Hello,

We sell daily-living aids online and want to add a stabilising fork: a powered handle with a detachable fork that stays steady while the hand shakes. Our customers have tremor and spill most of their food. We plan on 20,000 a year. It's a premium product, and a returned unit hurts us more than a dearer part.

It should cancel a shake that moves the tips by 20 mm from end to end, sideways and up and down, at up to 5 Hz. Slow, deliberate movement must pass. The heaviest mouthful is 50 g. People also press on the plate, so the tips must take 10 N upward or sideways, spread across them, and 40 N straight on when food is speared. Please stay under 120 g and within 200 x 55 x 45 mm.

One charge should give an hour and a half of eating. The handle has to fit our existing cradle, which supplies 5 V through two spring contacts 9 mm apart at the rear end and locates on a D-shaped peg, 7 mm wide, under the tail. The user must see that it is charging.

The handle gets splashed and wiped, never immersed. The fork goes into the dishwasher and must meet food-contact rules. Our customers can't work small buttons or fiddly catches.

Units may lie in a warehouse for six months and must start when unpacked. They travel by parcel, so they must survive a 1 m drop in the box, and the battery must pass UN 38.3. Our returns desk has no tools and about a minute to see what is wrong with a unit.

The maker is a plastics moulder with an assembly bench. Its moulds can have side cores that move in a straight line, but nothing that collapses or unscrews. Assembly is by hand, with simple jigs.

Kind regards

**Design reasoning**

**What the shaking hand asks for**

Positions are measured from the handle's rear tip: y runs toward the tines, and z up from the seam between the shells. The utensil needs two axes, yaw and pitch. With pitch at y = 55 and yaw at y = 48, the tips at y = 175 are 120 and 127 mm away. Ten millimetres each way then takes 4.8° at most. I allow 6°, which gives 2 × 120 × sin 6° = 25 mm vertically and 26.5 mm sideways. The whole stroke at 5 Hz needs 6 × 2π × 5 = 188°/s.

The food lies 90 mm ahead of the pitch axis, so 50 g asks for 0.05 × 9.81 × 0.09 = 0.044 N m. Arm and fork bring the holding moment to about 0.061.

**Carry the food with a motor or a counterweight?**

A counterweight would spare the battery. With 50 mm of room behind the joint it would weigh 0.061 / (9.81 × 0.05) = 124 g, more than the whole product may. The pitch motor therefore carries the food.

**Stacked drives in a short handle**

The yaw motor is fixed, and turns a carrier that holds the pitch motor. Keeping both motors fixed would need linkages through a moving joint, and would save almost nothing: the 6.5 g pitch motor adds under 10⁻⁶ kg m² about yaw, where 50 g of food has 4.7 × 10⁻⁴.

The pitch motor lies crosswise. With its gear and angle sensor it spans 34 mm, inside a shell 47.4 mm wide. The yaw motor stands upright behind it, and its terminals reach z = −22.7. That makes the belly and the height of 40.7 mm. Laid flat it would need a bevel pair and careful shimming, and the 45 mm allowed makes that unnecessary.

**One gearmotor, two ratios**

Both axes use a bought coreless gearmotor, 10 × 21 mm, 26:1, with 16 mN m rated and 420 rpm unloaded. That alone can't hold 61 mN m, so a 10-tooth pinion of module 0.5 drives a moulded sector.

- Yaw, 94 teeth: 0.016 × 9.4 × 0.95 = 0.143 N m rated, against about 0.040 needed. Speed under load is 268 × (1 − 0.040/0.25) = 225°/s.
- Pitch, 50 teeth: 0.076 N m rated, against 0.068 with seal and washer drag. Speed is 504 × (1 − 0.068/0.133) = 247°/s.

A 94-tooth pitch wheel would put its motor at y = 29, where its housing runs into the yaw motor's tower. Moving everything back would lengthen the handle by 11 mm and leave only 195°/s.

At the current limit the teeth carry 0.028 / 0.0025 / cos 20° = 11.9 N, while the gearhead allows 7 N radially. An outer ball bearing beyond each pinion takes more than half. Its holder floats in an oversized seat until the shaft has centred it, and is then bonded, so three bearings stand in line without fine tolerances.

**Pressing on the plate**

Ten newtons at the tips make 1.2 N m about pitch, or 96 N on the sector's teeth. They must never see that. The motors give way, and the arm's neck meets stops at about 8°: the bridge above, the frame's sill below and two posts at the sides. The upper stop takes 1.2 / 0.0086 = 140 N and a side post 1.27 / 0.0135 = 94 N. Ribs in both shells stand 0.1 mm behind the pitch stops.

Frame, bridge, carrier, arm and bearing holders are moulded in PA6-GF30, which is stiff and can be bonded. Motor pilots and pivot holes are reamed together in jigs, because they set the gear centres. The joints turn on hardened 2 mm pins in flanged plastic bushes. A curved washer on each takes up end play, so the angle sensors' air gaps stay steady.

**Keeping soup out of a moving joint**

A rubbing lip would add friction that reverses with every shake. A folded silicone membrane, 0.5 mm thick, flexes instead. It sits 11.5 mm ahead of the pitch axis and 18.5 ahead of yaw, where the arm moves only 1.2 and 1.9 mm each way. Its rim is stiffened by a stamped steel ring and slides into a groove of the shells. Its inner bead is clamped between the arm's shoulder and the collar's cover. The arm's cable passes the seal through a potted hole.

**A fork that clicks on and switches on**

A magnetic coupling would be easy to fit. But 10 N at the tips puts 0.865 N m on the joint, and a face 16 mm across would need 108 N of pull. I use a tapered key, round above and flat below, in a PP sleeve with a sprung latch. It should let go at about 18 N. The latch's barbs are formed through its slits, so the mould needs only a straight core.

A magnet in the sleeve closes a reed switch in the arm. Fitting the fork starts the utensil. Removing it cuts drives and logic from the cell, so units are packed with the fork off. Left on, the idle 0.15 mA would empty the cell in 250 / 0.15 = 1,670 hours, or ten weeks.

The fork is 1.8 mm stainless 304, blanked and pressed. Where it leaves the sleeve it is 8.2 mm wide: 10 × 62 / (8.2 × 1.8² / 6) = 140 MPa, against about 210 at yield.

**Cell, boards and leads**

A protected 250 mAh cell holds 0.925 Wh, or 1.85 h at an average of 0.5 W. It stands on edge behind the yaw motor, between foam pads. A 400 mAh cell of the same face would be 9.6 mm thick and run into the charging board.

The main board lies on top of the bridge, on two staked pegs. An accelerometer in the arm senses the utensil's own motion, and a Hall chip reads each joint. Moving leads hang in slack loops, anchored at both ends. The 5 V charging plug has four ways, so it is 0.8 mm too wide for the angle sensors' sockets.

**Shells for the cradle and the returns desk**

The lower shell is white PC-ABS, with the cradle's dimple under its tail. The upper one is smoked clear PC. The charging lamp shines through without a light guide, and the returns desk can see board, plugs and lamp. At this volume moulding suits all the housings, and bosses, ribs and grooves draw along the mould's opening direction.

**Assembly and service**

Arm and carrier are built first, then lowered over the yaw pin and closed with the bridge. Main board, membrane, collar and key follow, then the padded cell. The mechanism drops into the lower shell, plugs go in from the sides and rear, and four screws from below close the sealed seam. Repair means cutting sealant, so the handle is a factory job. The fork is replaced by hand.

**Check against the brief**

- Shake of 20 mm at 5 Hz: met on paper for travel, with 25 mm and more; not shown for torque. With 50 g, pitch needs 0.068 + 0.033 N m before the inertia of fork and rotor, against a 0.133 peak. That inertia has to be worked out against the 0.032 left. To be tested on a shaker. At the full 25 mm the stroke may fall slightly short.
- 10 N at the tips: met by calculation for the fork; arm, joints and frame are to be tested. The arm's legs see an estimated 65 MPa in a sideways push, which many repeats could tire. Their life in moist PA6-GF30 has to be worked out before release, and their root thickened if it falls short. One inner tine alone bends at about 7 N.
- 40 N spearing: to be tested. The push passes 12 mm above the pitch axis and lifts the arm on to its stop, where that lever has grown to 28 mm. The stop then takes 40 × 28 / 8.6 = 130 N, about as much as in a 10 N push upward.
- Mass: met, about 100 g against 120.
- Size: met, 175 × 47.4 × 40.7 mm against 200 × 55 × 45.
- Running time: not shown yet. A new cell gives 1.85 h at 0.5 W, less the little that is left when the motors stop at 3.6 V, but the 0.5 W is assumed. An hour and a half allows 0.925 / 1.5 = 0.62 W at most, so the draw over a meal has to be measured.
- Cradle: met for the contacts' spacing, 9 mm, and for the peg's width, with a dimple about 7.3 mm wide for the peg's 7; the seat of the whole handle is to be tried.
- Visible charging: met on paper; how well the lamp shows in the cradle is to be tried.
- No small controls: met; whether shaky hands manage the fork's 18 N pull is to be tested.
- Slow movement passing, splashes, dishwasher, food contact, UN 38.3 and parcel drop: to be tested.
- Six months' storage: to be tested with the fork packed off; missed with it on, so the box must hold the two apart.
- Returns desk: partly met. The yaw motor is hidden under the board, and of the pitch motor only the end shows. The controller should therefore compare each motor's current with its Hall chip while the desk shakes the handle with a fork on, and name a dead drive or sensor by the lamp's number of blinks. This self-test isn't in the model yet, and must be added. The count runs from two to five, since single flashes mean a low cell; six blinks name an accelerometer that doesn't answer. Whether the desk finds the fault within its minute is to be tried before release.
- Maker's moulds and bench: met, with straight side cores and simple jigs.
- Cost: not costed.

Two trade-offs remain. Gear backlash of 0.1 mm becomes 0.5 mm at the tips in yaw and 1 mm in pitch, where the weight takes it up. There is no brake, so the fork sinks on to its stop when power is off.

design.py (build123d, millimetres) builds the pieces and their assembly, and ends with product, the parts list, where each made piece names the folder of its shop programs. Its other words: bodies: what moves as one, the first standing still; joins: how the copies of a body hold; joints: a tree, each at 0 in the pose drawn; flexible: thin and springy; couples: gears, screws, belts and cables; cables: drawn only; order: each copy with the way it comes from, and how far; show: about six seconds of the product at work; stands: false if it is held, hung or bolted down; bends: pressed aside as the other moves; in_place: wound, tied or threaded where it sits; yearly: how many are made in a year; spec: the ratings, loads, sizes and flows of such a product; drives: what moves each axis; tools: tool points with their payload. Part 1 of 3:

FILE: design.py
"""Stabilising fork: a handle whose two gearmotors swing a detachable fork against the tremor of the hand."""

import functools
import math
from bisect import bisect
from itertools import accumulate

from build123d import *

# The large pieces share one origin: the handle's rear tip, on the seam. y runs toward the tines.

# Axes
SEAM = 26.4  # above the lowest point of the belly
YAW_Y = 48
PITCH_Y, PITCH_Z = 55, -2.5
SWING = 6  # each way, on both axes; moulded stops stand at about 8
LENGTH = 175

# Handle. Rows: y, half width, height above the seam, depth below it, share of the front's bow
HANDLE = [(0, 2.5, 1.5, 5, 0), (0.4, 5.2, 3.2, 10.5, 0), (1.3, 8.3, 5.2, 15, 0), (3.2, 12.5, 7.6, 19, 0), (6, 16.2, 9.8, 22.4, 0),
          (10.5, 19.4, 12, 25.3, 0), (16.5, 22, 13.8, SEAM, 0), (22.5, 23.1, 14.3, SEAM, 0), (28.5, 23.5, 13.9, 25, 0),
          (36.5, 23.7, 13.3, 20.6, 0), (41, 23.6, 13.3, 17, 0), (45, 23.5, 13.3, 14.2, 0), (49, 23.3, 13.3, 13.7, 0),
          (59.5, 22.6, 13.3, 13.7, 0.4), (67, 21.6, 13.3, 13.7, 1), (69.3, 20.6, 12.6, 13, 1), (70.4, 18.6, 11, 11.3, 1),
          (70.6, 15, 8, 8, 1), (70.7, 10, 4, 4, 0)]
FULLNESS = 2.5  # of the sections: 2 is an ellipse
FRONT_R = 80  # bow of the front face, seen from above
WALL = 2.4
SKIN_DRAFT, DRAFT, BORE_DRAFT = 1.5, 1, 0.7
ROOM_END = 64
ROOM_STATIONS = [*(WALL + step for step in (0, 0.4, 1.2, 2.8, 5.3, 9)), 17, 22.5, 28, 35, 40, 44.5, 49, 58, ROOM_END]
LIP_INSET, LIP_T, LIP_H, LIP_END = 1.25, 1, 1.2, 63.5
REVEAL_H, REVEAL_DEPTH = 0.4, 0.3  # the fine groove along the seam
PLAY = 0.1  # a side, where mouldings locate each other
MOUTH_W, MOUTH_H, MOUTH_R = 30, 17.4, 8
RIM_W, RIM_Y, RIM_T = 2, 65.2, 2  # the groove that takes the membrane's rim
BOSS_X, BOSS_FRONT_Y, BOSS_REAR_Y = 14.6, 59, 20.5
LOWER_BOSS_D, UPPER_BOSS_D, COUNTERBORE_D, BOSS_FLOOR, BOSS_CORED = 6.6, 4.4, 4.2, 1.4, 12
SPIGOT_D, SPIGOT_H = 4.4, 0.6  # under the frame's rear ears
LOCATOR_W, LOCATOR_Y, LOCATOR_DEPTH = 7, 6.8, 0.9  # the D-shaped dimple that finds the cradle
RIB_T, DEEP_RIB_T, STOP_RIB_Y, STOP_RIB_W, STOP_RIB_T = 1.1, 0.9, 62.1, 13, 1.3
KEEPER_D, KEEPER_BORE = 3.2, 1.2  # the post over the bridge's front peg

# Screws
TAP_D, TAP_PILOT, TAP_CLEAR, TAP_HEAD_D, TAP_HEAD_H = 2, 1.6, 2.2, 3.8, 1.66  # thread-forming, 2 mm
SHELL_SCREW_L, BRIDGE_SCREW_L, POST_CORED = 10, 8, 7.5
SMALL_D, SMALL_PILOT, SMALL_CLEAR = 1.6, 1.3, 1.8
MOTOR_SCREW_L, MOTOR_HEAD_D, MOTOR_HEAD_H = 3, 2.8, 0.5  # JCIS 10-70 type 2, M1.6
KEY_SCREW_L, KEY_HEAD_D, KEY_SCREW_Y = 4.5, 3.2, 107.5

# Drives: one gearmotor and one pinion serve both axes
MODULE, PRESSURE_ANGLE, SHIFT, BACKLASH, TOPPING = 0.5, 20, 0.42, 0.1, 0.15  # the sectors take the backlash, the pinion is topped
PINION_TEETH, YAW_TEETH, PITCH_TEETH = 10, 94, 50  # the sectors are parts of such wheels
YAW_SECTOR_TEETH, PITCH_SECTOR_TEETH = 7, 5
MOTOR_D, MOTOR_L, GEARHEAD_L, END_CAP_L = 10, 21, 9, 1.2
MOTOR_NOSE_D, MOTOR_HOLES, MOTOR_THREAD_L, TERMINALS = 3.5, 7, 2.5, 5
PILOT_HOLE = 3.52  # for the nose; it is reamed in one jig with the joint's pivot, which sets the gears' centres
TAB, TERMINAL_BEAD_D = (0.4, 1.2, 0.9), 2.2
SHAFT_D, SHAFT_FLAT, SHAFT_L = 2, 1.6, 6.1
MOTOR_WALL = 1.2
PINION_AT, PINION_W, PINION_PLAY = MOTOR_WALL + MOTOR_HEAD_H + 0.2, 2.5, 0.03  # bonded, so that no press bears on the gearhead
PINION_HUB_D, PINION_HUB_L = 3, 0.25  # it meets only the inner ring of the outer bearing
# An outer bearing carries the shaft's end, so that the gearhead takes under 6 N of the 12 N on the teeth at the current limit.
# Its holder floats in its seat until the shaft has centred it, and is bonded there: the three bearings stand in line.
BEARING_D, BEARING_W, BEARING_FLANGE_D, BEARING_FLANGE_T, BEARING_PRESS = 5, 1.5, 6.1, 0.5, 0.03  # F682
BEARING_AT = PINION_AT + PINION_W + PINION_HUB_L
HOLDER_D, HOLDER_SEAT_D = 9.8, 10.1
YAW_MOTOR_Y, YAW_MOTOR_Z = YAW_Y - MODULE * (PINION_TEETH + YAW_TEETH) / 2, -0.75
PITCH_MOTOR_X, PITCH_MOTOR_Y = 5.8, PITCH_Y - MODULE * (PINION_TEETH + PITCH_TEETH) / 2
MOTOR_RATED, MOTOR_STALL, MOTOR_RPM = 0.016, 0.033, 420  # N m and rpm at the 26:1 head's shaft, on 3.7 V
MESH_EFFICIENCY, STALL_SHARE = 0.95, 0.85  # each bridge limits its motor to that share of the stall current
SWING_LOAD, WEIGHT_LOAD, DRAG = 0.02, 0.061, 0.001  # N m: to swing a mouthful; to hold 50 g and the arm; of a spring washer
YAW_SEAL, PITCH_SEAL = 0.019, 0.006  # N m to flex the membrane through the swing
YAW_LOAD, PITCH_LOAD = SWING_LOAD + YAW_SEAL + DRAG, WEIGHT_LOAD + PITCH_SEAL + DRAG
TREMOR_HZ = 5

# Pivots and magnets
PIN_D, PIN_L, PIN_HOLE, KNURL_D, KNURL_L = 2, 16, 2.02, 2.1, 2.8  # reamed holes; only the knurl's crests cut in
KNURL_BLANK = 2.03  # the crests are rolled up from this diameter, at which the knurl is drawn plain
BUSH_D, BUSH_L, BUSH_FLANGE_D, BUSH_FLANGE_T, BUSH_PRESS = 3.5, 2.25, 5, 0.75, 0.03  # igus GFM-0203-03; each flange is shut in by the piece beside it
# A curved washer on each pin holds its hub against one flange with 2 N, which keeps the Hall chip's air gap steady.
WASHER_D, WASHER_BORE, WASHER_T, WASHER_H, WASHER_FREE = 5, 2.2, 0.08, 0.25, 0.5  # it is drawn at its working height
LEAD_IN = 0.3
# A rod lies along each joint's travel, 3 from its Hall chip, which so reads one pole on either side of the middle: +-33 mT in yaw, +-21 in pitch.
MAGNET_D, MAGNET_L, GLUE = 2, 6, 0.08
LUG_L, LUG_W, LUG_R, LUG_Z = 7.9, 3.9, 1.2, 0.9
YAW_MAGNET = (11.7, 26.3, 1.5)
YAW_MAGNET_TURN = math.degrees(math.atan2(YAW_MAGNET[0], YAW_Y - YAW_MAGNET[1]))

# Frame and bridge: heights are those of the plates' top faces
PLATE = 1.5
DECK_Z, BASE_Z, SILL_Z = -3, -9, -5.8
DECK_REAR, DECK_FRONT, DECK_HALF, BASE_HALF = 15.6, 28.6, 11, 6.5
BASE_REAR, BASE_FRONT, SILL_REAR, SILL_FRONT = 32, 55.5, 58.5, 63.5
EAR_D, TOWER_D, POST_D = 4.6, 12.6, 4.2
TOWER_BEVEL = 0.8  # the yaw magnet and its lug swing in over the tower's rim
FRONT_POST, REAR_POST = (8.7, 61.5), (8.9, 18.6)
CELL_WALL_W, CELL_WALL_T, CELL_WALL_Z = 18, 1.2, -14
YAW_PIN_Z = -10.5
BRIDGE_Z, BRIDGE_EAR_Z, BRIDGE_HALF, BRIDGE_REAR = 5.6, 3.6, 6.7, 15.8
CLIP_X, CLIP_Y, CLIP_L, CLIP_JAW = 13.2, 46.3, 3, 1.1  # the clip that anchors the arm cable's jacket
CLIP_SLOT, CLIP_FLOOR, CLIP_TOP = 1.1, 5.1, 6.9  # it pinches the jacket by 0.1
PEG_D, PEG_YS, STAKE_D, STAKE_H = 1.7, (29.7, 45.4), 2.3, 0.5  # the pegs are hot-staked over the main board
STOP_PAD_X, STOP_PAD_W, STOP_PAD_L, STOP_PAD_Z = 4.9, 2.8, 2.6, 7.4  # they pass the upper stop's load to the shell, clear of the board

# Carrier
CRADLE_R, CRADLE_LEFT = 6.1, -13.3  # the tube round the pitch motor
CARRIER_TOP, TAIL_T, TAIL_Y = PITCH_Z + CRADLE_R, 2.2, 30.5
HUB_D, HUB_LOW, HUB_HIGH, NOSE_WEB, LEG_X = 6.2, -6.1, 2.7, 5.2, 5  # the arm's legs stand at LEG_X
NOSE_ENDS = (BUSH_FLANGE_T - LEG_X, LEG_X - BUSH_FLANGE_T - WASHER_H)
HOOD_WRAP = 2  # the tube runs on round the pinion to the bearing's holder, and reaches that far ahead of the shaft
HALL_X, HALL_GRIP, HALL_CHEEK = 15.8, 2, 1.1  # the slot for the pitch Hall board

# Arm. Rows: y, width, bottom, top, corner radius
YOKE_H, YOKE_HALF, YOKE_REAR, YOKE_FRONT, YOKE_GAP_Y = 4.4, 12.4, 47, 62, 58.5
ROOT_R, ROOT_ANGLE, CROTCH_R = 2.3, 65, 1  # the legs blend into the neck, outside just clear of the front posts
GUSSET_Y, GUSSET_LEAN = 56.5, 8  # from there a gusset rises to the neck's top; it leans back from the posts
LEG_INNER, SECTOR_X, SECTOR_W = 9.3, 7.6, 2.4  # the pinion's outer bearing stands between the sector and the finger
FINGER_T, FINGER_W, FINGER_Y, FINGER_FLOOR = 2.3, 4.9, 47.5, 0.8
CORE_OUT_D, CORE_OUT_AT = 2, (10.4, 49.2)  # in the root of both
HUB_Y, HUB_WALL = 66.5, 1  # the membrane's bead lies against a shoulder that stands that high all round the spine
BULKHEAD_Y, BULKHEAD_T = 65.3, 3.8  # under shoulder and bead the arm is closed, but for the cable's hole
SHOULDER = (11.4, -4.6, 4.9, 2)
NECK = [(61.5, 9.4, -4.6, 2.8, 1), (BULKHEAD_Y, 9.4, -4.6, 2.8, 1), (65.7, *SHOULDER), (HUB_Y, *SHOULDER)]
SPINE_ROOT, SPINE_KEY = (HUB_Y, 9.4, -3.3, 3.9, 1.5), (88.5, 9.4, -2.3, 3.9, 1.5)
SPINE_TIP = [(102.3, 8.3, -1.8, 3.3, 1.3), (103, 8.2, -1.8, 1.9, 1.3), (111.8, 7.4, -1.5, 1.8, 1.2)]  # it steps down under the key's groove
SPINE = [SPINE_ROOT, (76, *SPINE_ROOT[1:]), (86, *SPINE_KEY[1:]), SPINE_KEY, *SPINE_TIP]
CHANNEL_W, CHANNEL_Z, CHANNEL_END, CABLE_WAY_W = 6, -0.5, 104.3, 4
CABLE_HOLE, CABLE_Z = 1.6, 1.3
CABLE_MOUTH_W, CABLE_MOUTH_L = 7, 2  # the channel flares where the cable leaves it
WELL_Y, WELL_W, WELL_L, POTTING_Z = BULKHEAD_Y + BULKHEAD_T, 5, 3, 3.3  # resin fills the well and the hole, and stays under the spine's top

# Collar, key and sleeve. Rows: y, half width, bottom, top, widest line, fullness below and above it
COLLAR_Y, COLLAR_BOW_R, JOINT_Y = 72.2, 130, 88.5
JOINT_SECTION = (JOINT_Y, 8.1, -6.3, 10.4, 2, 2.5, 2.2)
COLLAR = [(70.2, 17.3, -9.2, 11.1, 1, 2.4, 2.4), (76, 13.8, -8.2, 10.8, 1.3, 2.4, 2.3), (81, 10.8, -7.4, 10.6, 1.6, 2.4, 2.2), (85, 8.9, -6.8, 10.5, 1.8, 2.5, 2.2), JOINT_SECTION]
COLLAR_WALL, COLLAR_RIM, COLLAR_FRONT_T, KEY_RECESS = 1.9, 1.2, 2, 0.8
COVER_Y, COVER_T = 72.6, 1.2
KEY = [(JOINT_Y - KEY_RECESS, 6.2, -4.4, 5.6, 0.5, 4, 2.8), (113.5, 5, -3.1, 4.3, 0.5, 4, 2.8)]  # round above, flat below
KEY_CHAMFER = 0.5
# A rib in the socket's roof runs in a groove of the key. Upside down, the key's tip butts on the rib 9.5 short of home.
GUIDE_Y, GUIDE_W, GUIDE_Z, GUIDE_PLAY, GUIDE_MOUTH_W = 104, 1.5, 3.1, 0.2, 3.2
# The key's round shoulders lie in two lands that run the length of the socket, like a shaft in a vee.
LAND_X, LAND_Z = 3, 2.2  # their inner and lower edges
# The slits free the sleeve's cheeks as springs. A pad on each bears with 11 N on a lower corner of the key, and lifts the key into the lands.
GRIP, GRIP_Y, GRIP_LEAD, GRIP_L, GRIP_TOP = 0.15, 95.5, 1.5, 8, -2.5  # drawn free: the key spreads each pad by the first
FLEXURE = [(JOINT_Y - 0.5, 13.8, -1.7, 2.1, 1.2), (105, 12.4, -1.5, 1.9, 1.2)]  # between land and pad the cheeks are thinned to about 1; rows as for the arm
NOTCH_Y, NOTCH_END, NOTCH_W, NOTCH_Z, NOTCH_FLANK = 89, 92, 8.6, -3.3, 62
SLEEVE = [JOINT_SECTION, (100, 7.7, -5.9, 10.2, 2.2, 2.8, 2.2), (108, 7.2, -5.4, 9.9, 2.8, 3.2, 2.3), (112, 6.7, -5, 9.3, 3.8, 3.5, 2.4),
          (115, 6.1, -4.7, 8.3, 4.7, 3.5, 2.8), (117.5, 5.2, -4.4, 6.5, 4.5, 3, 3), (122, 4.2, -3.8, 3.2, 2.4, 2.6, 2.4),
          (125, 2.8, -2.9, 1.9, 1.3, 2.2, 2.2), (126.5, 1.2, -1, 1.4, 0.9, 2, 2)]
CHIN_CORE = [(113, 7.6, -2.8, 2.8, 2.2), (121, 4.2, -2.1, 0.5, 1.2)]
CHIN_LINE_Y, CHIN_LINE_W, CREASE_DEPTH = 117, 0.4, 0.1  # the line round the chin
CHEEK = [(108.5, 1.6), (123.5, -0.9), (123.5, 0.2), (117, 3.4)]  # the V on each side, as y and z
TONGUE_HALF, SLIT_W, SLIT_L = 3, 1.1, 17  # the slits step out round the two barbs, which the mould forms through them
BARB_Z, BARB_RAMP, BARB_PRELOAD = NOTCH_Z - 0.15, 25, 0.2  # they reach 0.65 into the notch, whose flank keeps the tongue bent by the preload
EARS = [(2.4, 113.1), (3.2, 115.5), (4.3, 117.2), (4.9, 117.4)]  # where the sleeve's top lets the fork out
EAR_ROOT_R = 1

# Membrane. Rows as for the arm
FILM = 0.5  # silicone of 30 Shore A
BAND_Y, BAND_T, BAND_EDGE = 65.45, 1.5, 0.3  # the rim is a band round a steel ring, and slides into its groove with play
RING_T, RING_IN, RING_OUT = 0.5, -0.5, 0.8  # the ring's edges, from the mouth's outline
FOLD_OUT = [(BAND_Y + BAND_T, 28.6, -8.2, 8.3, 7.4), (71.2, 23.8, -7.8, 8.1, 6.8)]
FOLD_IN = [(HUB_Y + FILM, 13.2, -4.8, 5.4, 3), (71.2, 19.4, -6.1, 6.5, 5)]  # at the crest it leaves the cover's spigot its swing
HUB_L, HUB_STRETCH = 1.8, 0.15  # the bead round the spine, which a spigot of the collar's cover clamps against the arm's shoulder
RIM_SQUEEZE, HUB_SQUEEZE = 0.3, 0.4  # drawn free: the groove's floor squeezes the band by 20%, the spigot the bead by 22%
SPIGOT_Y, SPIGOT_WALL, SPIGOT_LEAD = HUB_Y + HUB_L - HUB_SQUEEZE, 1.1, 0.2

# Fork
FORK_T, FORK_TRIM = 1.8, 0.1  # thickness, and how far its edges stand out after pressing
TANG_Y, TANG_Z, TANG_HALF, TANG_MAGNET_Y, TANG_NOTCH_Y = 92.5, 7.2, 4.1, 100, 95
NECK_Y, NECK_R, NECK_ANGLE, RAMP_L, BOWL_R, TINE_ANGLE = 110, 8, 25, 9, 24, 12
WAIST_Y, WAIST_R, SHOULDER_ANGLE, SHOULDER_L, SHOULDER_R, SIDE_ANGLE = 114.5, 3.9, 56, 2.6, 8.2, 5  # from above, the tang widens into the head
FORK_SIDE = [(12.3, 135), (12.4, 143), (12.3, 151.5), (11.9, 157.5), (11.2, 163.5), (10.4, 169.5), (9.6, LENGTH)]
TINE_ROOT = 135
OUTER_SLOT, MIDDLE_SLOT = ((3.9, 6.8), (4.2, 8)), (1.45, 2)  # edges at the root and at the tips
TIP_R = 0.7
POINT_Z, POINT_ANGLE = 9.4, 24  # the bevel that thins the tips from below

# Boards, cell and contacts
BOARD_T, HALL_T = 0.8, 1
MAIN_HALF, MAIN_REAR, MAIN_FRONT, TAB_W, TAB_END = 9.5, 16, 58, 6, 62.7  # the rear edge runs straight across, clear of the cell
MAIN_TOP = BRIDGE_Z + BOARD_T
HALL_L, HALL_W, HALL_CHIP, HALL_WIRES, WIRE_PITCH = 10, 5.2, 2.6, 6.9, 1.4  # chip and wire holes: from the front end
SENSOR_W, SENSOR_Y, SENSOR_L, SENSOR_Z, SENSOR_WIRES = 5.8, 78, 26, 0, 2
REAR_W, REAR_Y, REAR_L, REAR_WIRES = 12.4, 1.7, 5.5, 4.2
CONTACT_X, CONTACT_W, CONTACT_T, CONTACT_R, CONTACT_Y, CONTACT_L, CONTACT_DROP = 4.5, 2.4, 0.3, 0.3, 0.5, 6, 3.2
CELL_T, CELL_W, CELL_L, CELL_BOARD, CELL_X, CELL_Z = 6, 20, 27, 4, 0.4, -4.6  # a 602025 with its protection board
CELL_SWELL, CELL_ROOM = 0.8, 0.5  # the bay takes a cell that much thicker, with room all round
PAD_L, PAD_W, PAD_T, PAD_R = 20, 9, 0.5, 1.5  # one pad holds the cell; three guard it from bridge and main board, the rear board and the ribs
PAD_Z, FRONT_GUARD_Z, REAR_GUARD_Z = -8.3, MAIN_TOP - PAD_W / 2, -1.8
CELL_Y, CELL_LOW = DECK_REAR - PAD_T, CELL_Z - CELL_W / 2
# Side-entry sockets: pitch, depth, height, width beyond the ways, mouth ahead of the footprint's middle
SUR, SH = (0.8, 2.7, 1.75, 2.2, 1.6), (1, 4.25, 2.95, 2, 2.6)  # JST SUR and JST SH
WIRE, HALL_WIRE, CELL_WIRE, ARM_CABLE, BEAD_W, BEAD_H = 0.55, 0.4, 0.75, 1.2, 1.8, 0.7
SOCKET_WALL, PLUG_OUT, PLUG_GRIP = 0.35, 1.2, 0.01
PLUG_BEAD, MOVING_LEADS = (1.4, 3.2, 1.6), ("pitch hall", "pitch motor")  # length, width, height
CABLE_BEAD = (2.6, 4.4, 2)  # over the arm cable's cores, from its plug on to its jacket
UP, DOWN, LEFT, RIGHT, AHEAD, BACK = (0, 0, 1), (0, 0, -1), (-1, 0, 0), (1, 0, 0), (0, 1, 0), (0, -1, 0)
EDGE_X, CORNER_X = 7.2, 6  # of the sockets along the board's sides, and of the two at its rear
SOCKETS = {"cell": (SH, 3, CORNER_X, 19.3, BACK), "yaw hall": (SUR, 3, EDGE_X, 25.9, RIGHT), "arm": (SUR, 5, EDGE_X, 33.2, RIGHT),
           "pitch hall": (SUR, 3, EDGE_X, 40.5, RIGHT), "yaw motor": (SUR, 2, -CORNER_X, 18.2, BACK), "charge": (SUR, 4, -EDGE_X, 24, LEFT),
           "pitch motor": (SUR, 2, -EDGE_X, 30.5, LEFT)}  # kind, ways, x, y, the way its mouth looks
EMPTY_WAYS = {"charge": 1}  # its last way has no wire: with four ways, the plug that brings 5 V is too wide for the Hall boards' sockets

ON_FLOOR = (Align.CENTER, Align.CENTER, Align.MIN)
HANGING = (Align.CENTER, Align.CENTER, Align.MAX)


def tan(degrees):
    return math.tan(math.radians(degrees))


def pair(x, y):
    return [(-x, y), (x, y)]


def both_sides(points):
    """A right half outline and its mirror image."""
    return [*points, *((-x, y) for x, y in points[::-1] if x)]


def between(points, at):
    """The value at a place, on straight lines through (place, value) points."""
    k = min(max(bisect([p[0] for p in points], at), 1), len(points) - 1)
    (a, u), (b, v) = points[k - 1:k + 1]
    return u + (v - u) * (at - a) / (b - a)


def taper(d, tip, root, draft=DRAFT):
    """An upright boss or core pin, d across at its tip, that grows toward its root."""
    h = abs(root - tip)
    return Solid.make_cone(d / 2, d / 2 + h * tan(draft), h, Plane((0, 0, tip), z_dir=(0, 0, root - tip)))


def lead_in(d, mouth, way):
    """The chamfer of an upright hole whose mouth looks up (way = 1) or down."""
    return taper(d - 0.2, mouth - way * (LEAD_IN + 0.1), mouth + way * 0.1, 45)


def arch(y, half, rise, mid, n, bow=0, tilt=0):
    """Half a section across y: from the widest line on the right, over the crown, to the left. Its crown leans forward by tilt."""
    lean, fine = min(tan(SKIN_DRAFT) * abs(rise), 0.6 * half), []
    for k in range(401):
        c, r = math.cos(k * math.pi / 400), math.sin(k * math.pi / 400) ** (2 / n) if 0 < k < 400 else 0
        x = (half - lean * r) * math.copysign(abs(c) ** (2 / n), c)
        fine.append(Vector(x, y - bow * x * x / (2 * FRONT_R) + tilt * abs(rise) * r, mid + rise * r))
    run = [0, *accumulate((b - a).length for a, b in zip(fine, fine[1:]))]
    spots = [(bisect(run, s := run[-1] * k / 12) - 1, s) for k in range(1, 12)]
    points = [fine[0], *(fine[i] + (fine[i + 1] - fine[i]) * ((s - run[i]) / (run[i + 1] - run[i])) for i, s in spots), fine[-1]]
    ways = [Vector(-lean, way * tilt * abs(rise), way * rise).normalized() * (run[-1] / 12) for way in (1, -1)]
    return Edge.make_spline(points, ways, parameters=list(range(13)), scale=False)


def even(rows, count):
    """Rows at even steps, on curves that pass through the given ones and never overshoot them."""
    steps = [math.hypot(b[0] - a[0], max(abs(v - u) for u, v in zip(a[1:4], b[1:4]))) for a, b in zip(rows, rows[1:])]
    rates = [[(v - u) / h for u, v in zip(a, b)] for a, b, h in zip(rows, rows[1:], steps)]
    slopes = [rates[0], *([2 * p * q / (p + q) if p * q > 0 else 0 for p, q in zip(a, b)] for a, b in zip(rates, rates[1:])), rates[-1]]
    out = []
    for i in range(count):
        s, k = i * sum(steps) / (count - 1), 0
        while k < len(steps) - 1 and s > steps[k]:
            s, k = s - steps[k], k + 1
        t, h = s / steps[k], steps[k]
        out.append([round((1 + 2 * t) * (1 - t) ** 2 * a + t * (1 - t) ** 2 * h * p + t * t * (3 - 2 * t) * b + t * t * (t - 1) * h * q, 6)
                    for a, b, p, q in zip(rows[k], rows[k + 1], slopes[k], slopes[k + 1])])
    return out


def body(rows, ruled=False):
    """A smooth solid along y through rows such as the collar's."""
    return Solid.make_loft([Wire([arch(y, half, high - mid, mid, n_high), arch(y, half, low - mid, mid, n_low)])
                            for y, half, low, high, mid, n_low, n_high in rows], ruled)


def section_at(rows, y, grow=0):
    """The row of such a body at y, grown square to its surface."""
    fine = even(rows, 60)
    value = lambda i, at: between([(r[0], r[i]) for r in fine], at)
    out = lambda i: grow * math.hypot(1, value(i, y + 0.5) - value(i, y - 0.5))
    return (y, value(1, y) + out(1), value(2, y) - out(2), value(3, y) + out(3), *(value(i, y) for i in (4, 5, 6)))


def bar(rows, grow=0):
    """A solid along y through rounded rectangles, from rows such as the arm's."""
    with BuildPart() as solid:
        for y, width, low, high, corner in rows:
            with BuildSketch(Plane.XZ.offset(-y)), Locations((0, (low + high) / 2)):
                RectangleRounded(width + 2 * grow, high - low + 2 * grow, corner + grow)
        loft(ruled=True)
    return solid.part


def straight(row, start, end, grow=0):
    """The rounded rectangle of a row, drawn out from one y to another."""
    _, width, low, high, corner = row
    with BuildPart() as solid:
        with BuildSketch(Plane.XZ.offset(-end)), Locations((0, (low + high) / 2)):
            RectangleRounded(width + 2 * grow, high - low + 2 * grow, corner + grow)
        extrude(amount=end - start)
    return solid.part


def grown(row, y, by):
    """The rounded rectangle of a row, at another y and larger all round."""
    _, width, low, high, corner = row
    return (y, width + 2 * by, low - by, high + by, corner + by)


def handle_profile(column, inset):
    """(y, size) along the seam (column 1), the back (2) or the belly (3), moved inward."""
    line = [Vector(r[0] - (column == 1) * r[4] * r[1] ** 2 / (2 * FRONT_R), r[column]) for r in even(HANDLE, 120) if r[0] < 68]
    ways = [(line[min(k + 1, len(line) - 1)] - line[max(k - 1, 0)]).normalized() for k in range(len(line))]
    return [(p.X + inset * w.Y, p.Y - inset * w.X) for p, w in zip(line, ways)]


def half_handle(rows, side, past):
    """What lies above (side = 1) or below the seam, and a little past it. Both ends lean inward, for draft."""
    arches = [arch(y, half, side * ((top if side > 0 else bottom) + past), -side * past, FULLNESS, bow, tan(DRAFT) * (1 - 2 * y / HANDLE[-1][0]))
              for y, half, top, bottom, bow in even(rows, 44)]
    return Solid.make_loft([Wire([edge, Edge.make_line(edge @ 1, edge @ 0)]) for edge in arches])


@functools.cache
def skin(side):
    return half_handle(HANDLE, side, 0.3).split(Plane.XY, Keep.TOP if side > 0 else Keep.BOTTOM)


@functools.cache
def room(side):
    profiles = [handle_profile(column, WALL) for column in (1, 2, 3)]
    return half_handle([(y, *(between(p, y) for p in profiles), 0) for y in ROOM_STATIONS], side, 0.6)


def seam_face(inset, end):
    """The handle's outline at the seam, moved inward, from the tail to y = end."""
    profile = handle_profile(1, inset)
    side = [(x, y) for y, x in profile[::3] if y < end - 1] + [(between(profile, end), end)]
    with BuildSketch() as face:
        with BuildLine():
            edge = Spline(*[(-x, y) for x, y in side[::-1]], *side)
            Line(edge @ 1, edge @ 0)
        make_face()
    return face.sketch


def gear_face(teeth, shift, count=None):
    """Involute teeth with a tooth on +x: a whole wheel, or a sector of some teeth that is closed at its centre."""
    angle, pitch_r = math.radians(PRESSURE_ANGLE), MODULE * teeth / 2
    base_r, tip_r, root_r = pitch_r * math.cos(angle), pitch_r + MODULE * (1 + shift - (0 if count else TOPPING)), pitch_r - MODULE * (1.25 - shift)
    involute = lambda a: math.tan(a) - a
    thickness = MODULE * (math.pi / 2 + 2 * shift * math.tan(angle)) - (BACKLASH if count else 0)
    half = lambda r: thickness / (2 * pitch_r) + involute(angle) - involute(math.acos(min(base_r / r, 1)))
    polar = lambda r, a: (r * math.cos(a), r * math.sin(a))
    radii, step = [root_r + (tip_r - root_r) * k / 6 for k in range(7)], 2 * math.pi / teeth
    middles = [step * (k - (count - 1) / 2) for k in range(count)] if count else [step * k for k in range(teeth)]
    with BuildSketch() as face:
        with BuildLine():
            for middle in middles:
                rise = Spline(*[polar(r, middle - half(r)) for r in radii])
                fall = Spline(*[polar(r, middle + half(r)) for r in radii[::-1]])
                ThreePointArc(rise @ 1, polar(tip_r, middle), fall @ 0)
                if not count or middle != middles[-1]:
                    ThreePointArc(fall @ 1, polar(root_r, middle + step / 2), polar(root_r, middle + step - half(root_r)))
            if count:
                Polyline(fall @ 1, (0, 0), polar(root_r, middles[0] - half(root_r)))
        make_face()
    return face.sketch


MOUTH = (0, MOUTH_W, -MOUTH_H / 2, MOUTH_H / 2, MOUTH_R)
SHELL_SCREWS = [(x, y, SILL_Z, 0) for x, y in pair(BOSS_X, BOSS_FRONT_Y)] + [(x, y, DECK_Z, SPIGOT_H) for x, y in pair(BOSS_X, BOSS_REAR_Y)]  # x, y, top of the frame's ear, spigot


def rim_groove():
    """The seat of the membrane's rim, with a lead-in on both edges. It narrows from the seam to the crowns, for draft."""
    reach = MOUTH_H / 2 + 2 * RIM_W
    lean = reach * tan(BORE_DRAFT)
    with BuildPart() as groove:
        with BuildSketch(Plane.YZ), Locations((RIM_Y + RIM_T / 2, 0)):
            Polygon(*both_sides([(RIM_T / 2 - lean, -reach), (RIM_T / 2, 0), (RIM_T / 2 - lean, reach)]), align=None)
        extrude(amount=MOUTH_W, both=True)
        add(straight(MOUTH, ROOM_END, COVER_Y, RIM_W), mode=Mode.INTERSECT)
        add(bar([grown(MOUTH, RIM_Y - LEAD_IN, -0.1), grown(MOUTH, RIM_Y + LEAD_IN, 3 * LEAD_IN),
                 grown(MOUTH, RIM_Y + RIM_T - LEAD_IN, 3 * LEAD_IN), grown(MOUTH, RIM_Y + RIM_T + LEAD_IN, -0.1)]))
    return groove.part


def cell_body(grow=0, swell=0, stretch=0):
    """The cell on edge, about the middle of the face that is taped on; it may be grown all round, thicker, and drawn out along z."""
    with BuildPart() as cell:
        with BuildSketch(Plane.YZ.offset(-CELL_L / 2 - grow)), Locations((-(CELL_T + swell) / 2, stretch / 2)):  # pouch
            RectangleRounded(CELL_T + swell + 2 * grow, CELL_W + abs(stretch) + 2 * grow, 0.3 * CELL_T + grow)
        extrude(amount=CELL_L - CELL_BOARD + 2 * grow)
        with BuildSketch(Plane.YZ.offset(CELL_L / 2 + grow)), Locations((-CELL_T / 2, stretch / 2)):  # protection board under tape
            RectangleRounded(0.8 * CELL_T + 2 * grow, CELL_W - 1.5 + abs(stretch) + 2 * grow, 0.8 + grow)
        extrude(amount=-CELL_BOARD - grow)
    return cell.part


def cell_bay(side):
    """It relieves a shell's wall at the cell's rear corners, and is open toward the seam"""
    return cell_body(CELL_ROOM, CELL_SWELL, -side * CELL_T).moved(Location((CELL_X, CELL_Y, CELL_Z)))


def screw_seat(ear, spigot):
    return ear - PLATE - spigot - BOSS_FLOOR


@functools.cache
def make_lower_shell():
    with BuildPart() as hollow:
        add(room(-1))
        add(cell_bay(-1))
        for x, y, ear, _ in SHELL_SCREWS:
            with Locations((x, y)):
                add(taper(LOWER_BOSS_D, ear - PLATE, -SEAM), mode=Mode.SUBTRACT)
        with BuildSketch(Plane.XY.offset(-BOARD_T)), Locations(*pair(CONTACT_X, 0)):  # ribs under the rear board
            Rectangle(DEEP_RIB_T, 2 * (REAR_Y + REAR_WIRES))
        extrude(amount=-SEAM, taper=-BORE_DRAFT, mode=Mode.SUBTRACT)
        with BuildSketch(Plane.XY.offset(CELL_LOW - PAD_T)), Locations(*pair(CONTACT_X, 0)):  # they run on under the cell
            Rectangle(RIB_T, 2 * CELL_Y)
        extrude(amount=-SEAM, taper=-BORE_DRAFT, mode=Mode.SUBTRACT)
        with BuildSketch(Plane.XY.offset(SILL_Z - PLATE - PLAY)), Locations((0, STOP_RIB_Y)):  # backs the lower pitch stop
            Rectangle(STOP_RIB_W, STOP_RIB_T)
        extrude(amount=-SEAM, taper=-DRAFT, mode=Mode.SUBTRACT)
    with BuildPart() as dimple:
        with BuildSketch(Plane.XY.offset(-SEAM / 2)), Locations((0, LOCATOR_Y)):
            Circle(LOCATOR_W / 2)
            Rectangle(LOCATOR_W, LOCATOR_W, align=(Align.CENTER, Align.MAX), mode=Mode.INTERSECT)
        extrude(amount=-SEAM / 2, taper=-DRAFT)
        add(skin(-1).moved(Location((0, LOCATOR_DEPTH / 2, LOCATOR_DEPTH / 2))), mode=Mode.SUBTRACT)
    with BuildPart() as shell:
        add(skin(-1))
        add(hollow.part, mode=Mode.SUBTRACT)
        add(dimple.part, mode=Mode.SUBTRACT)
        with BuildSketch():  # lip
            add(seam_face(LIP_INSET, LIP_END))
            add(seam_face(LIP_INSET + LIP_T, LIP_END + 1), mode=Mode.SUBTRACT)
            Rectangle(REAR_W + 2, 2 * REAR_L, mode=Mode.SUBTRACT)
        extrude(amount=LIP_H)
        add(straight(MOUTH, ROOM_END - 1, COVER_Y), mode=Mode.SUBTRACT)
        add(rim_groove(), mode=Mode.SUBTRACT)
        for x, y, ear, spigot in SHELL_SCREWS:
            with Locations((x, y)):
                add(taper(COUNTERBORE_D, screw_seat(ear, spigot), -SEAM), mode=Mode.SUBTRACT)
                add(taper(TAP_CLEAR, screw_seat(ear, spigot) - 1, ear, BORE_DRAFT), mode=Mode.SUBTRACT)
                if spigot:
                    add(taper(SPIGOT_D + 2 * PLAY, ear - PLATE - spigot, ear), mode=Mode.SUBTRACT)
        with Locations((0, REAR_Y - PLAY, -BOARD_T)):  # pocket for the rear board
            Box(REAR_W + 2 * PLAY, REAR_L, 2 * BOARD_T, align=(Align.CENTER, Align.MIN, Align.MIN), mode=Mode.SUBTRACT)
        with Locations(*[(x, y, -CONTACT_DROP) for x, y in pair(CONTACT_X, CONTACT_Y + CONTACT_T)]):  # flats behind the contacts
            Box(CONTACT_W + 2 * PLAY, 2, 2 * CONTACT_DROP, align=(Align.CENTER, Align.MAX, Align.MIN), mode=Mode.SUBTRACT)
        with Locations(*[Location((x, y, 0), (45, 0, 0)) for x, y in pair(CONTACT_X, CONTACT_Y + CONTACT_T)]):  # room for their bends
            Box(CONTACT_W + 2 * PLAY, 2 * CONTACT_R, CONTACT_R, mode=Mode.SUBTRACT)
    return shell.part


@functools.cache
def make_upper_shell():
    roof = max(row[2] for row in HANDLE)
    with BuildPart() as hollow:
        add(room(1))
        add(cell_bay(1))
        with BuildSketch(Plane.XY.offset(STOP_PAD_Z + PLAY)), Locations((0, STOP_RIB_Y)):  # backs the upper pitch stop, on the bridge's pads
            Rectangle(STOP_RIB_W, STOP_RIB_T)
        extrude(amount=roof, taper=-DRAFT, mode=Mode.SUBTRACT)
        with Locations((0, PEG_YS[-1])):  # backs the bridge beside the yaw pin, on the peg's head
            add(taper(KEEPER_D, MAIN_TOP + STAKE_H + PLAY, roof, BORE_DRAFT).cut(taper(KEEPER_BORE, roof, MAIN_TOP, BORE_DRAFT)), mode=Mode.SUBTRACT)
        for x, y, ear, _ in SHELL_SCREWS:
            with Locations((x, y)):
                add(taper(UPPER_BOSS_D, ear, roof, BORE_DRAFT), mode=Mode.SUBTRACT)
    with BuildPart() as shell:
        add(skin(1))
        add(hollow.part, mode=Mode.SUBTRACT)
        with BuildSketch():  # rebate for the lip and the sealant; at the tail the wall comes down on to the rear board
            add(seam_face(LIP_INSET - PLAY, LIP_END + 0.3))
            Rectangle(REAR_W + 1.4, 2 * REAR_L, mode=Mode.SUBTRACT)
        extrude(amount=LIP_H + 2 * PLAY, mode=Mode.SUBTRACT)
        with BuildSketch():  # reveal
            Rectangle(3 * SEAM, 2 * (RIM_Y + RIM_T))
            add(seam_face(REVEAL_DEPTH, RIM_Y + RIM_T + 0.3), mode=Mode.SUBTRACT)
        extrude(amount=REVEAL_H, both=True, mode=Mode.SUBTRACT)
        add(straight(MOUTH, ROOM_END - 1, COVER_Y), mode=Mode.SUBTRACT)
        add(rim_groove(), mode=Mode.SUBTRACT)
        for x, y, ear, _ in SHELL_SCREWS:
            with Locations((x, y)):
                add(taper(UPPER_BOSS_D, ear, LIP_H + 2 * PLAY, BORE_DRAFT))  # the bosses reach down to the frame
                add(taper(TAP_PILOT - 0.15, ear + BOSS_CORED, ear - 1, BORE_DRAFT), mode=Mode.SUBTRACT)
                add(lead_in(TAP_PILOT + 0.1, ear, -1), mode=Mode.SUBTRACT)
        with Locations(*pair(CONTACT_X, 0)):  # ways out for the contacts
            Box(CONTACT_W + 2 * PLAY, CONTACT_L, 2 * (CONTACT_T + PLAY), mode=Mode.SUBTRACT)
    return shell.part


def frame_line(drop):
    """The frame's plate from the side, as (y, z): its top face, or a line that far under it."""
    slant = 0.75 * drop
    return [(DECK_REAR - 5, DECK_Z - drop), (DECK_FRONT + PLATE - slant, DECK_Z - drop), (BASE_REAR - slant, BASE_Z - drop),
            (BASE_FRONT + slant / 2, BASE_Z - drop), (SILL_REAR + slant / 2, SILL_Z - drop), (SILL_FRONT + 5, SILL_Z - drop)]


def motor_holes(ream_stock):
    """Pilot and screw holes for a gearmotor whose face lies on z = 0."""
    with BuildPart() as holes:
        Cylinder((PILOT_HOLE - ream_stock) / 2, 2 * MOTOR_WALL + 1)
        with Locations(*pair(MOTOR_HOLES / 2, 0)):
            Cylinder(SMALL_CLEAR / 2, 2 * MOTOR_WALL + 1)
    return holes.part


YAW_HALL_X = YAW_MAGNET[0] - HALL_CHIP  # its inner end
PIN_SEAT_TOP, PIN_BOSS_LOW = HUB_LOW - BUSH_FLANGE_T, HUB_HIGH + BUSH_FLANGE_T + WASHER_H


@functools.cache
def make_frame(ream_stock=0):
    shelf_x, shelf_y = YAW_HALL_X + HALL_L - 0.4, YAW_MAGNET[1] - HALL_W / 2
    with BuildPart() as frame:
        with BuildSketch(Plane.YZ):
            Polygon(*frame_line(PLATE), *frame_line(0)[::-1], align=None)
        extrude(amount=2 * DECK_HALF, both=True)
        with BuildSketch(Plane.XY.offset(2 * BASE_Z)):
            Polygon(*both_sides([(DECK_HALF, DECK_REAR), (DECK_HALF, DECK_FRONT), (BASE_HALF, DECK_FRONT), (BASE_HALF, BOSS_FRONT_Y + 0.2), (BOSS_X, BOSS_FRONT_Y + 0.2),
                                 (BOSS_X, BOSS_FRONT_Y + EAR_D / 2), (FRONT_POST[0] + POST_D / 2, SILL_FRONT + 0.3)]), align=None)
            with Locations((0, BOSS_REAR_Y)):
                SlotCenterToCenter(2 * BOSS_X, EAR_D)
            with Locations((0, shelf_y - RIB_T - PLAY)):  # shelf for the yaw Hall board
                Rectangle(shelf_x, DECK_FRONT - shelf_y + RIB_T + PLAY, align=Align.MIN)
        extrude(amount=-2 * BASE_Z, mode=Mode.INTERSECT)
        with Locations(*[(x, y, SILL_Z) for x, y in pair(BOSS_X, BOSS_FRONT_Y)]):  # front ears
            Cylinder(EAR_D / 2, PLATE, align=HANGING)
        with Locations(*[(x, y, DECK_Z - PLATE) for x, y in pair(BOSS_X, BOSS_REAR_Y)]):  # spigots
            Cone(SPIGOT_D / 2 - 0.1, SPIGOT_D / 2, SPIGOT_H, align=HANGING)
        with BuildSketch(Plane.XY.offset(DECK_Z - PLATE)), Locations((0, DECK_REAR)):  # wall that carries the cell
            Rectangle(CELL_WALL_W, CELL_WALL_T, align=(Align.CENTER, Align.MIN))
        extrude(amount=CELL_WALL_Z - DECK_Z + PLATE, taper=BORE_DRAFT)
        with Locations((YAW_HALL_X - PLAY, shelf_y - PLAY, DECK_Z)):  # corner that locates the Hall board
            Box(RIB_T, HALL_W - 1, HALL_T - 0.2, align=(Align.MAX, Align.MIN, Align.MIN))
        with Locations((YAW_HALL_X - PLAY - RIB_T, shelf_y - PLAY, DECK_Z)):
            Box(HALL_CHIP + 1.5, RIB_T, HALL_T - 0.2, align=(Align.MIN, Align.MAX, Align.MIN))
        with Locations((YAW_HALL_X + HALL_WIRES - 1.2, shelf_y + 0.3, DECK_Z)):  # way for its leads
            Box(HALL_L, HALL_W, 3 * PLATE, align=(Align.MIN, Align.MIN, Align.CENTER), mode=Mode.SUBTRACT)
        with Locations((0, YAW_MOTOR_Y)):  # tower for the yaw motor
            add(taper(TOWER_D, YAW_MOTOR_Z + MOTOR_WALL, DECK_Z - PLATE / 2))
            chamfer(frame.edges().group_by(Axis.Z)[-1], TOWER_BEVEL)
            add(taper(MOTOR_D + 2 * PLAY, YAW_MOTOR_Z, DECK_Z - 2 * PLATE), mode=Mode.SUBTRACT)
        with Locations((0, YAW_MOTOR_Y, YAW_MOTOR_Z)):
            add(motor_holes(ream_stock), mode=Mode.SUBTRACT)
        with Locations((0, YAW_Y)):  # seat of the yaw pin
            add(taper(BUSH_FLANGE_D, PIN_SEAT_TOP, BASE_Z - 0.5))
            add(taper(BUSH_FLANGE_D - 0.8, YAW_PIN_Z - 0.6, BASE_Z - 1))
            add(lead_in(PIN_HOLE, PIN_SEAT_TOP, 1), mode=Mode.SUBTRACT)
        with Locations((0, YAW_Y, YAW_PIN_Z)):
            Cylinder((PIN_HOLE - ream_stock) / 2, PIN_L, align=ON_FLOOR, mode=Mode.SUBTRACT)
            Cylinder(PIN_D / 2 - 0.2, PLATE * 2, mode=Mode.SUBTRACT)  # lets the chips out, and leaves the pin a shoulder
        for post, top, foot in ((FRONT_POST, BRIDGE_Z - PLATE, SILL_Z), (REAR_POST, BRIDGE_EAR_Z - PLATE, DECK_Z)):
            with Locations(*pair(*post)):  # the front posts are also the yaw stops
                add(taper(POST_D - 0.2, top, foot - 0.5, BORE_DRAFT))
                add(taper(TAP_PILOT - 0.1, top - POST_CORED, top + 1, BORE_DRAFT), mode=Mode.SUBTRACT)
                add(lead_in(TAP_PILOT + 0.1, top, 1), mode=Mode.SUBTRACT)
        for x, y, ear, _ in SHELL_SCREWS:
            with Locations((x, y, ear)):
                Cylinder(TAP_CLEAR / 2, 4 * PLATE, mode=Mode.SUBTRACT)
    return frame.part


def clip_slot():
    """The cable's room between the clip's jaws, with a lead-in at the top."""
    half = CLIP_SLOT / 2
    with BuildPart() as slot:
        with BuildSketch(Plane.XZ.offset(-CLIP_Y)), Locations((CLIP_X, 0)):
            Polygon(*both_sides([(half, CLIP_FLOOR), (half, CLIP_TOP - LEAD_IN), (half + LEAD_IN, CLIP_TOP)]), align=None)
        extrude(amount=CLIP_L / 2, both=True)
    return slot.part

@functools.cache
def make_bridge(ream_stock=0, staked=True):
    under = BRIDGE_Z - PLATE
    with BuildPart() as bridge:
        with BuildSketch(Plane.XY.offset(under)):
            with Locations((0, BRIDGE_REAR)):
                Rectangle(2 * BRIDGE_HALF, FRONT_POST[1] - BRIDGE_REAR, align=(Align.CENTER, Align.MIN))
            with Locations((0, CLIP_Y)):  # lug of the cable's clip
                Rectangle(CLIP_X, CLIP_L, align=(Align.MIN, Align.CENTER))
            with Locations((0, FRONT_POST[1])):
                SlotCenterToCenter(2 * FRONT_POST[0], POST_D)
            with Locations((0, YAW_MOTOR_Y)):  # seat of the bearing's holder
                Circle(HOLDER_SEAT_D / 2, mode=Mode.SUBTRACT)
            with Locations(*pair(*FRONT_POST)):
                Circle(TAP_CLEAR / 2, mode=Mode.SUBTRACT)
        extrude(amount=PLATE)
        with Locations((0, YAW_MOTOR_Y)):
            add(lead_in(HOLDER_SEAT_D, BRIDGE_Z, 1), mode=Mode.SUBTRACT)
        with Locations((CLIP_X, CLIP_Y, under)):  # clip
            Box(CLIP_SLOT + 2 * CLIP_JAW, CLIP_L, CLIP_TOP - under, align=ON_FLOOR)
        add(clip_slot(), mode=Mode.SUBTRACT)
        with BuildSketch(Plane.XY.offset(BRIDGE_EAR_Z - PLATE)):  # rear ears, sunk so that their screws lie under the board
            with Locations((0, REAR_POST[1])):
                SlotCenterToCenter(2 * REAR_POST[0], POST_D)
                Rectangle(2 * (BRIDGE_HALF - PLATE), 2 * POST_D, mode=Mode.SUBTRACT)
            with Locations(*pair(*REAR_POST)):
                Circle(TAP_CLEAR / 2, mode=Mode.SUBTRACT)
        extrude(amount=PLATE)
        with Locations(*[(x, y, under) for x, y in pair(BRIDGE_HALF - PLATE / 2, REAR_POST[1])]):  # cheeks that clock it between the posts
            Box(PLATE, POST_D, 2.8, align=HANGING)
        with Locations((0, YAW_Y, PIN_BOSS_LOW)):
            Cylinder(BUSH_FLANGE_D / 2, under - PIN_BOSS_LOW, align=ON_FLOOR)
            Cylinder((PIN_HOLE - ream_stock) / 2, PIN_L, mode=Mode.SUBTRACT)
            add(lead_in(PIN_D, 0, -1), mode=Mode.SUBTRACT)
        with BuildSketch(Plane.XY.offset(BRIDGE_Z)), Locations(*pair(STOP_PAD_X, STOP_RIB_Y)):  # pads over the upper pitch stop
            RectangleRounded(STOP_PAD_W, STOP_PAD_L, 0.5)
        extrude(amount=STOP_PAD_Z - BRIDGE_Z)
        peg_r = PEG_D / 2 - PLAY
        with Locations(*[(0, y, BRIDGE_Z) for y in PEG_YS]):
            Cylinder(peg_r, BOARD_T, align=ON_FLOOR)
        with Locations(*[(0, y, MAIN_TOP) for y in PEG_YS]):
            if staked:
                Cone(STAKE_D / 2, STAKE_D / 2 - 0.2, STAKE_H, align=ON_FLOOR)
            else:  # as moulded, the same volume is the peg's tapered tip
                Cone(peg_r, peg_r - 0.15, STAKE_H * ((STAKE_D - 0.2) / (2 * peg_r - 0.15)) ** 2, align=ON_FLOOR)
    return bridge.part


def magnet_groove():
    """The seat of a rod that lies along x. It is open toward +z."""
    with BuildPart() as groove:
        with BuildSketch(Plane.YZ):
            Circle(MAGNET_D / 2 + GLUE)
            Rectangle(MAGNET_D + 2 * GLUE, MAGNET_D, align=(Align.CENTER, Align.MIN))
        extrude(amount=MAGNET_L / 2 + PLAY, both=True)
    return groove.part


YAW_MAGNET_PLACE = Location(YAW_MAGNET, (0, 0, YAW_MAGNET_TURN)) * Rot(180, 0, 0)
PITCH_MAGNET_PLACE = Plane((YOKE_HALF + FINGER_FLOOR + GLUE + MAGNET_D / 2, PITCH_MOTOR_Y, PITCH_Z), x_dir=(0, 0, 1), z_dir=(1, 0, 0)).location
PITCH_HALL_REAR = PITCH_MOTOR_Y + HALL_CHIP - HALL_L


@functools.cache
def make_carrier(ream_stock=0):
    tail_z, rear, wall_x = CARRIER_TOP - TAIL_T, PITCH_MOTOR_Y - CRADLE_R, PITCH_MOTOR_X + MOTOR_WALL
    post_x, post_y, post_z = HALL_X + HALL_T / 2, PITCH_HALL_REAR + (HALL_GRIP - HALL_CHEEK) / 2, PITCH_Z - HALL_W / 2
    post_w, post_l = HALL_T + PLAY + 2 * HALL_CHEEK, HALL_GRIP + HALL_CHEEK
    hood_end = BEARING_AT + BEARING_W
    motor_face = Plane((PITCH_MOTOR_X, PITCH_MOTOR_Y, PITCH_Z), x_dir=(0, 0, -1), z_dir=(1, 0, 0))
    with BuildPart() as carrier:
        with BuildSketch(Plane.YZ.offset(CRADLE_LEFT)):  # tube round the pitch motor
            with Locations((PITCH_MOTOR_Y, PITCH_Z)):
                Circle(CRADLE_R)
            Polygon((rear, PITCH_Z), (PITCH_MOTOR_Y, PITCH_Z), (PITCH_MOTOR_Y, CARRIER_TOP), (rear - CRADLE_R * tan(DRAFT), CARRIER_TOP), align=None)
        extrude(amount=PITCH_MOTOR_X + hood_end - CRADLE_LEFT)
        with Locations((wall_x, PITCH_MOTOR_Y + HOOD_WRAP, PITCH_Z)):  # its hood is open to the sector
            Box(MOTOR_L, MOTOR_L, MOTOR_L, align=(Align.MIN, Align.MIN, Align.CENTER), mode=Mode.SUBTRACT)
        with BuildSketch(Plane.XY.offset(tail_z)):  # tail: yaw sector, magnet lug and the arm of the Hall post
            with Locations(Location((0, YAW_Y), -90)):
                add(gear_face(YAW_TEETH, -SHIFT, YAW_SECTOR_TEETH))
            with Locations((0, rear)):
                Rectangle(2 * MOTOR_L, 2 * MOTOR_L, align=(Align.CENTER, Align.MIN), mode=Mode.SUBTRACT)
            Polygon((CRADLE_LEFT, rear + 0.5), (CRADLE_LEFT, TAIL_Y), (wall_x - 1, TAIL_Y), (YAW_MAGNET[0] - 1.2, YAW_MAGNET[1]), (YAW_MAGNET[0] + 1.6, YAW_MAGNET[1] + 1),
                    (YAW_MAGNET[0], post_y - post_l / 2), (post_x, post_y - post_l / 2), (post_x, post_y + post_l / 2), (wall_x, post_y + post_l / 2), (wall_x, rear + 0.5), align=None)
        extrude(amount=TAIL_T)
        with BuildSketch(Plane.XY.offset(LUG_Z)), Locations(Location(YAW_MAGNET[:2], YAW_MAGNET_TURN)):
            RectangleRounded(LUG_L, LUG_W, LUG_R)
        extrude(amount=CARRIER_TOP - LUG_Z)
        with Locations(YAW_MAGNET_PLACE):
            add(magnet_groove(), mode=Mode.SUBTRACT)
        with BuildSketch(Plane.XY.offset(CARRIER_TOP)), Locations((post_x, post_y)):
            Rectangle(post_w + 0.2, post_l + 0.2)
        extrude(amount=post_z - HALL_CHEEK - CARRIER_TOP, taper=BORE_DRAFT)
        with BuildSketch(Plane.XY.offset(post_z)), Locations((post_x, PITCH_HALL_REAR - PLAY)):
            Rectangle(HALL_T + PLAY, HALL_L, align=(Align.CENTER, Align.MIN))
        extrude(amount=2 * CRADLE_R, taper=-BORE_DRAFT, mode=Mode.SUBTRACT)
        with Locations((0, YAW_Y)):  # yaw hub
            add(taper(HUB_D, HUB_HIGH, PITCH_Z))
            add(taper(HUB_D + 2 * (HUB_HIGH + HUB_LOW - 2 * PITCH_Z) * tan(DRAFT), HUB_LOW, PITCH_Z))
        with BuildSketch(Plane.YZ.offset(NOSE_ENDS[0])) as nose:  # nose with the pitch hub
            with Locations((PITCH_Y, PITCH_Z)):
                Circle(HUB_D / 2)
                Rectangle(PITCH_Y - PITCH_MOTOR_Y, NOSE_WEB, align=(Align.MAX, Align.CENTER))
            fillet(nose.vertices().filter_by(lambda v: YAW_Y < v.X < PITCH_Y), 1.5)
        extrude(amount=NOSE_ENDS[1] - NOSE_ENDS[0])
        with Locations(motor_face):
            add(taper(MOTOR_D + PLAY, 0, -MOTOR_L, 0.5), mode=Mode.SUBTRACT)
            add(taper(HOLDER_SEAT_D - PLAY, MOTOR_WALL, hood_end + 0.5, 0.6), mode=Mode.SUBTRACT)  # seat of the bearing's holder
            add(motor_holes(ream_stock), mode=Mode.SUBTRACT)
        for place, ends in ((Location((0, YAW_Y, 0)), (HUB_LOW, HUB_HIGH)), (Location((0, PITCH_Y, PITCH_Z), (0, 90, 0)), NOSE_ENDS)):
            with Locations(place):  # seats of the bushes
                Cylinder((BUSH_D - BUSH_PRESS - ream_stock) / 2, PIN_L + 1, mode=Mode.SUBTRACT)
                add([lead_in(BUSH_D - BUSH_PRESS, end, way) for end, way in zip(ends, (-1, 1))], mode=Mode.SUBTRACT)
    return carrier.part


SENSOR_PADS = (SENSOR_Y + 7, SENSOR_Y + SENSOR_L - 3)


@functools.cache
def make_arm(ream_stock=0):
    side = Plane((SECTOR_X, PITCH_Y, PITCH_Z), x_dir=(0, -1, 0), z_dir=(1, 0, 0))
    reach = PITCH_Y - PITCH_MOTOR_Y
    yoke_top, (neck_y, neck_w, _, neck_top, _) = PITCH_Z + YOKE_H / 2, NECK[0]
    with BuildPart() as arm:
        with BuildSketch(Plane.XY.offset(yoke_top)) as yoke:
            with BuildLine():
                root = JernArc((neck_w / 2, YOKE_FRONT), (0, -1), ROOT_R, ROOT_ANGLE)
                outer = Spline(root @ 1, (LEG_X + 3.8, PITCH_Y + 2.4), (YOKE_HALF - 0.8, PITCH_Y - 1.6), (YOKE_HALF, YOKE_REAR + 3), tangents=(root % 1, (0, -1)))
                Polyline(outer @ 1, (YOKE_HALF, YOKE_REAR), (0, YOKE_REAR))
                Line(root @ 0, (0, YOKE_FRONT))
                mirror(about=Plane.YZ)
            make_face()
        extrude(amount=YOKE_H, dir=(0, -tan(GUSSET_LEAN), 1))  # gusset: it deepens the legs' root, which carries what the stops take
        with BuildSketch(Plane.YZ):
            Polygon((GUSSET_Y, yoke_top), (YOKE_FRONT, yoke_top), (YOKE_FRONT, neck_top), (neck_y, neck_top), align=None)
        extrude(amount=YOKE_HALF, both=True, mode=Mode.INTERSECT)
        extrude(yoke.sketch, amount=YOKE_H, dir=DOWN)
        with BuildSketch(Plane.XY.offset(yoke_top)) as gap:  # between the legs
            Polygon(*both_sides([(LEG_INNER, YOKE_REAR), (LEG_INNER, YOKE_REAR + 3), (LEG_X, PITCH_Y - 2.4), (LEG_X, YOKE_GAP_Y)]), align=None)
            fillet(gap.vertices().group_by(Axis.Y)[-1], CROTCH_R)
            with Locations((SECTOR_X, YOKE_REAR)):  # root of the sector
                Rectangle(SECTOR_W, PITCH_Y - YOKE_REAR - 3, align=Align.MIN, mode=Mode.SUBTRACT)
        extrude(amount=YOKE_H, both=True, mode=Mode.SUBTRACT)
        with BuildSketch(side):  # pitch sector
            add(gear_face(PITCH_TEETH, -SHIFT, PITCH_SECTOR_TEETH))
            Rectangle(2 * (PITCH_Y - YOKE_REAR - 2), reach, mode=Mode.SUBTRACT)
        extrude(amount=SECTOR_W)
        with BuildSketch(side.offset(YOKE_HALF - SECTOR_X)):  # finger that carries the magnet past the pinion
            with Locations(((PITCH_Y - FINGER_Y + reach - 1) / 2, 0)):
                SlotOverall(FINGER_Y - PITCH_MOTOR_Y + FINGER_W - 1, FINGER_W)
            with Locations((reach, 0)):
                RectangleRounded(LUG_W, LUG_L, LUG_R)
        extrude(amount=FINGER_T)
        with Locations(PITCH_MAGNET_PLACE):
            add(magnet_groove(), mode=Mode.SUBTRACT)
        with Locations(CORE_OUT_AT):
            add(taper(CORE_OUT_D, PITCH_Z - YOKE_H / 2 + PLATE, PITCH_Z + YOKE_H), mode=Mode.SUBTRACT)
        add(bar(NECK))  # its sides are the yaw stops, its top and bottom the pitch stops
        add(bar(SPINE))
        with BuildSketch(Plane.XY.offset(CHANNEL_Z)):  # channel for the cable and the sensor board
            Polygon(*both_sides([(CABLE_MOUTH_W / 2, YOKE_GAP_Y - 0.1), (CABLE_WAY_W / 2, YOKE_GAP_Y + CABLE_MOUTH_L), (CABLE_WAY_W / 2, COVER_Y + 2),
                                 (CHANNEL_W / 2, SENSOR_Y - 1), (CHANNEL_W / 2, CHANNEL_END)]), align=None)
            with Locations((0, WELL_Y)):
                Rectangle(WELL_W, WELL_L, align=(Align.CENTER, Align.MIN))
                Rectangle(WELL_W, BULKHEAD_T, align=(Align.CENTER, Align.MAX), mode=Mode.SUBTRACT)
        extrude(amount=HUB_D, taper=-BORE_DRAFT, mode=Mode.SUBTRACT)
        if not ream_stock:  # the cable's hole is drilled
            with Locations(Location((0, WELL_Y - BULKHEAD_T / 2, CABLE_Z), (90, 0, 0))):
                Cylinder(CABLE_HOLE / 2, BULKHEAD_T + 1, mode=Mode.SUBTRACT)
        with Locations(*[(0, y, CHANNEL_Z) for y in SENSOR_PADS]):
            Box(CHANNEL_W - 2, 3, SENSOR_Z - CHANNEL_Z, align=ON_FLOOR)
        with Locations((0, KEY_SCREW_Y, 0)):
            Cylinder(SMALL_PILOT / 2, 2 * KEY_SCREW_L, mode=Mode.SUBTRACT)
        with Locations(Location((0, PITCH_Y, PITCH_Z), (0, 90, 0))):
            Cylinder((PIN_HOLE - ream_stock) / 2, 2 * YOKE_HALF, mode=Mode.SUBTRACT)
            add([taper(KNURL_D + 0.2, way * PIN_L / 2, way * YOKE_HALF, 5) for way in (-1, 1)], mode=Mode.SUBTRACT)  # lead-ins
    return arm.part


@functools.cache
def make_pinion(broach_stock=0):
    with BuildPart() as pinion:
        with BuildSketch():
            add(gear_face(PINION_TEETH, SHIFT), rotation=90 + 180 / PINION_TEETH)
        extrude(amount=PINION_W)
        Cylinder(PINION_HUB_D / 2, PINION_W + PINION_HUB_L, align=ON_FLOOR)
        with BuildSketch():
            add(pinion_bore(broach_stock))
        extrude(amount=PINION_W + PINION_HUB_L, mode=Mode.SUBTRACT)
    return pinion.part


@functools.cache
def make_bearing_holder(ream_stock=0):
    """The face toward the pinion lies on z = 0, and takes the bearing's flange."""
    with BuildPart() as holder:
        Cylinder(HOLDER_D / 2, BEARING_W, align=ON_FLOOR)
        chamfer(holder.edges().group_by(Axis.Z)[0], LEAD_IN)
        Cylinder((BEARING_D - BEARING_PRESS - ream_stock) / 2, BEARING_W, align=ON_FLOOR, mode=Mode.SUBTRACT)
        Cylinder(BEARING_FLANGE_D / 2 + PLAY, BEARING_FLANGE_T, align=ON_FLOOR, mode=Mode.SUBTRACT)
    return holder.part


def pin_profile(stock=0):
    """Half of the pivot pin, as (radius, z), from its knurled end."""
    knurl, journal = KNURL_BLANK / 2, (PIN_D + stock) / 2
    return [(0, 0), (knurl - 0.2, 0), (knurl, 0.2), (knurl, KNURL_L), (journal, KNURL_L + 0.1), (journal, PIN_L - 0.3), (PIN_D / 2 - 0.2, PIN_L), (0, PIN_L)]


def make_pivot_pin():
    with BuildPart() as pin:
        with BuildSketch(Plane.XZ):
            Polygon(*pin_profile(), align=None)
        revolve(axis=Axis.Z)
    return pin.part
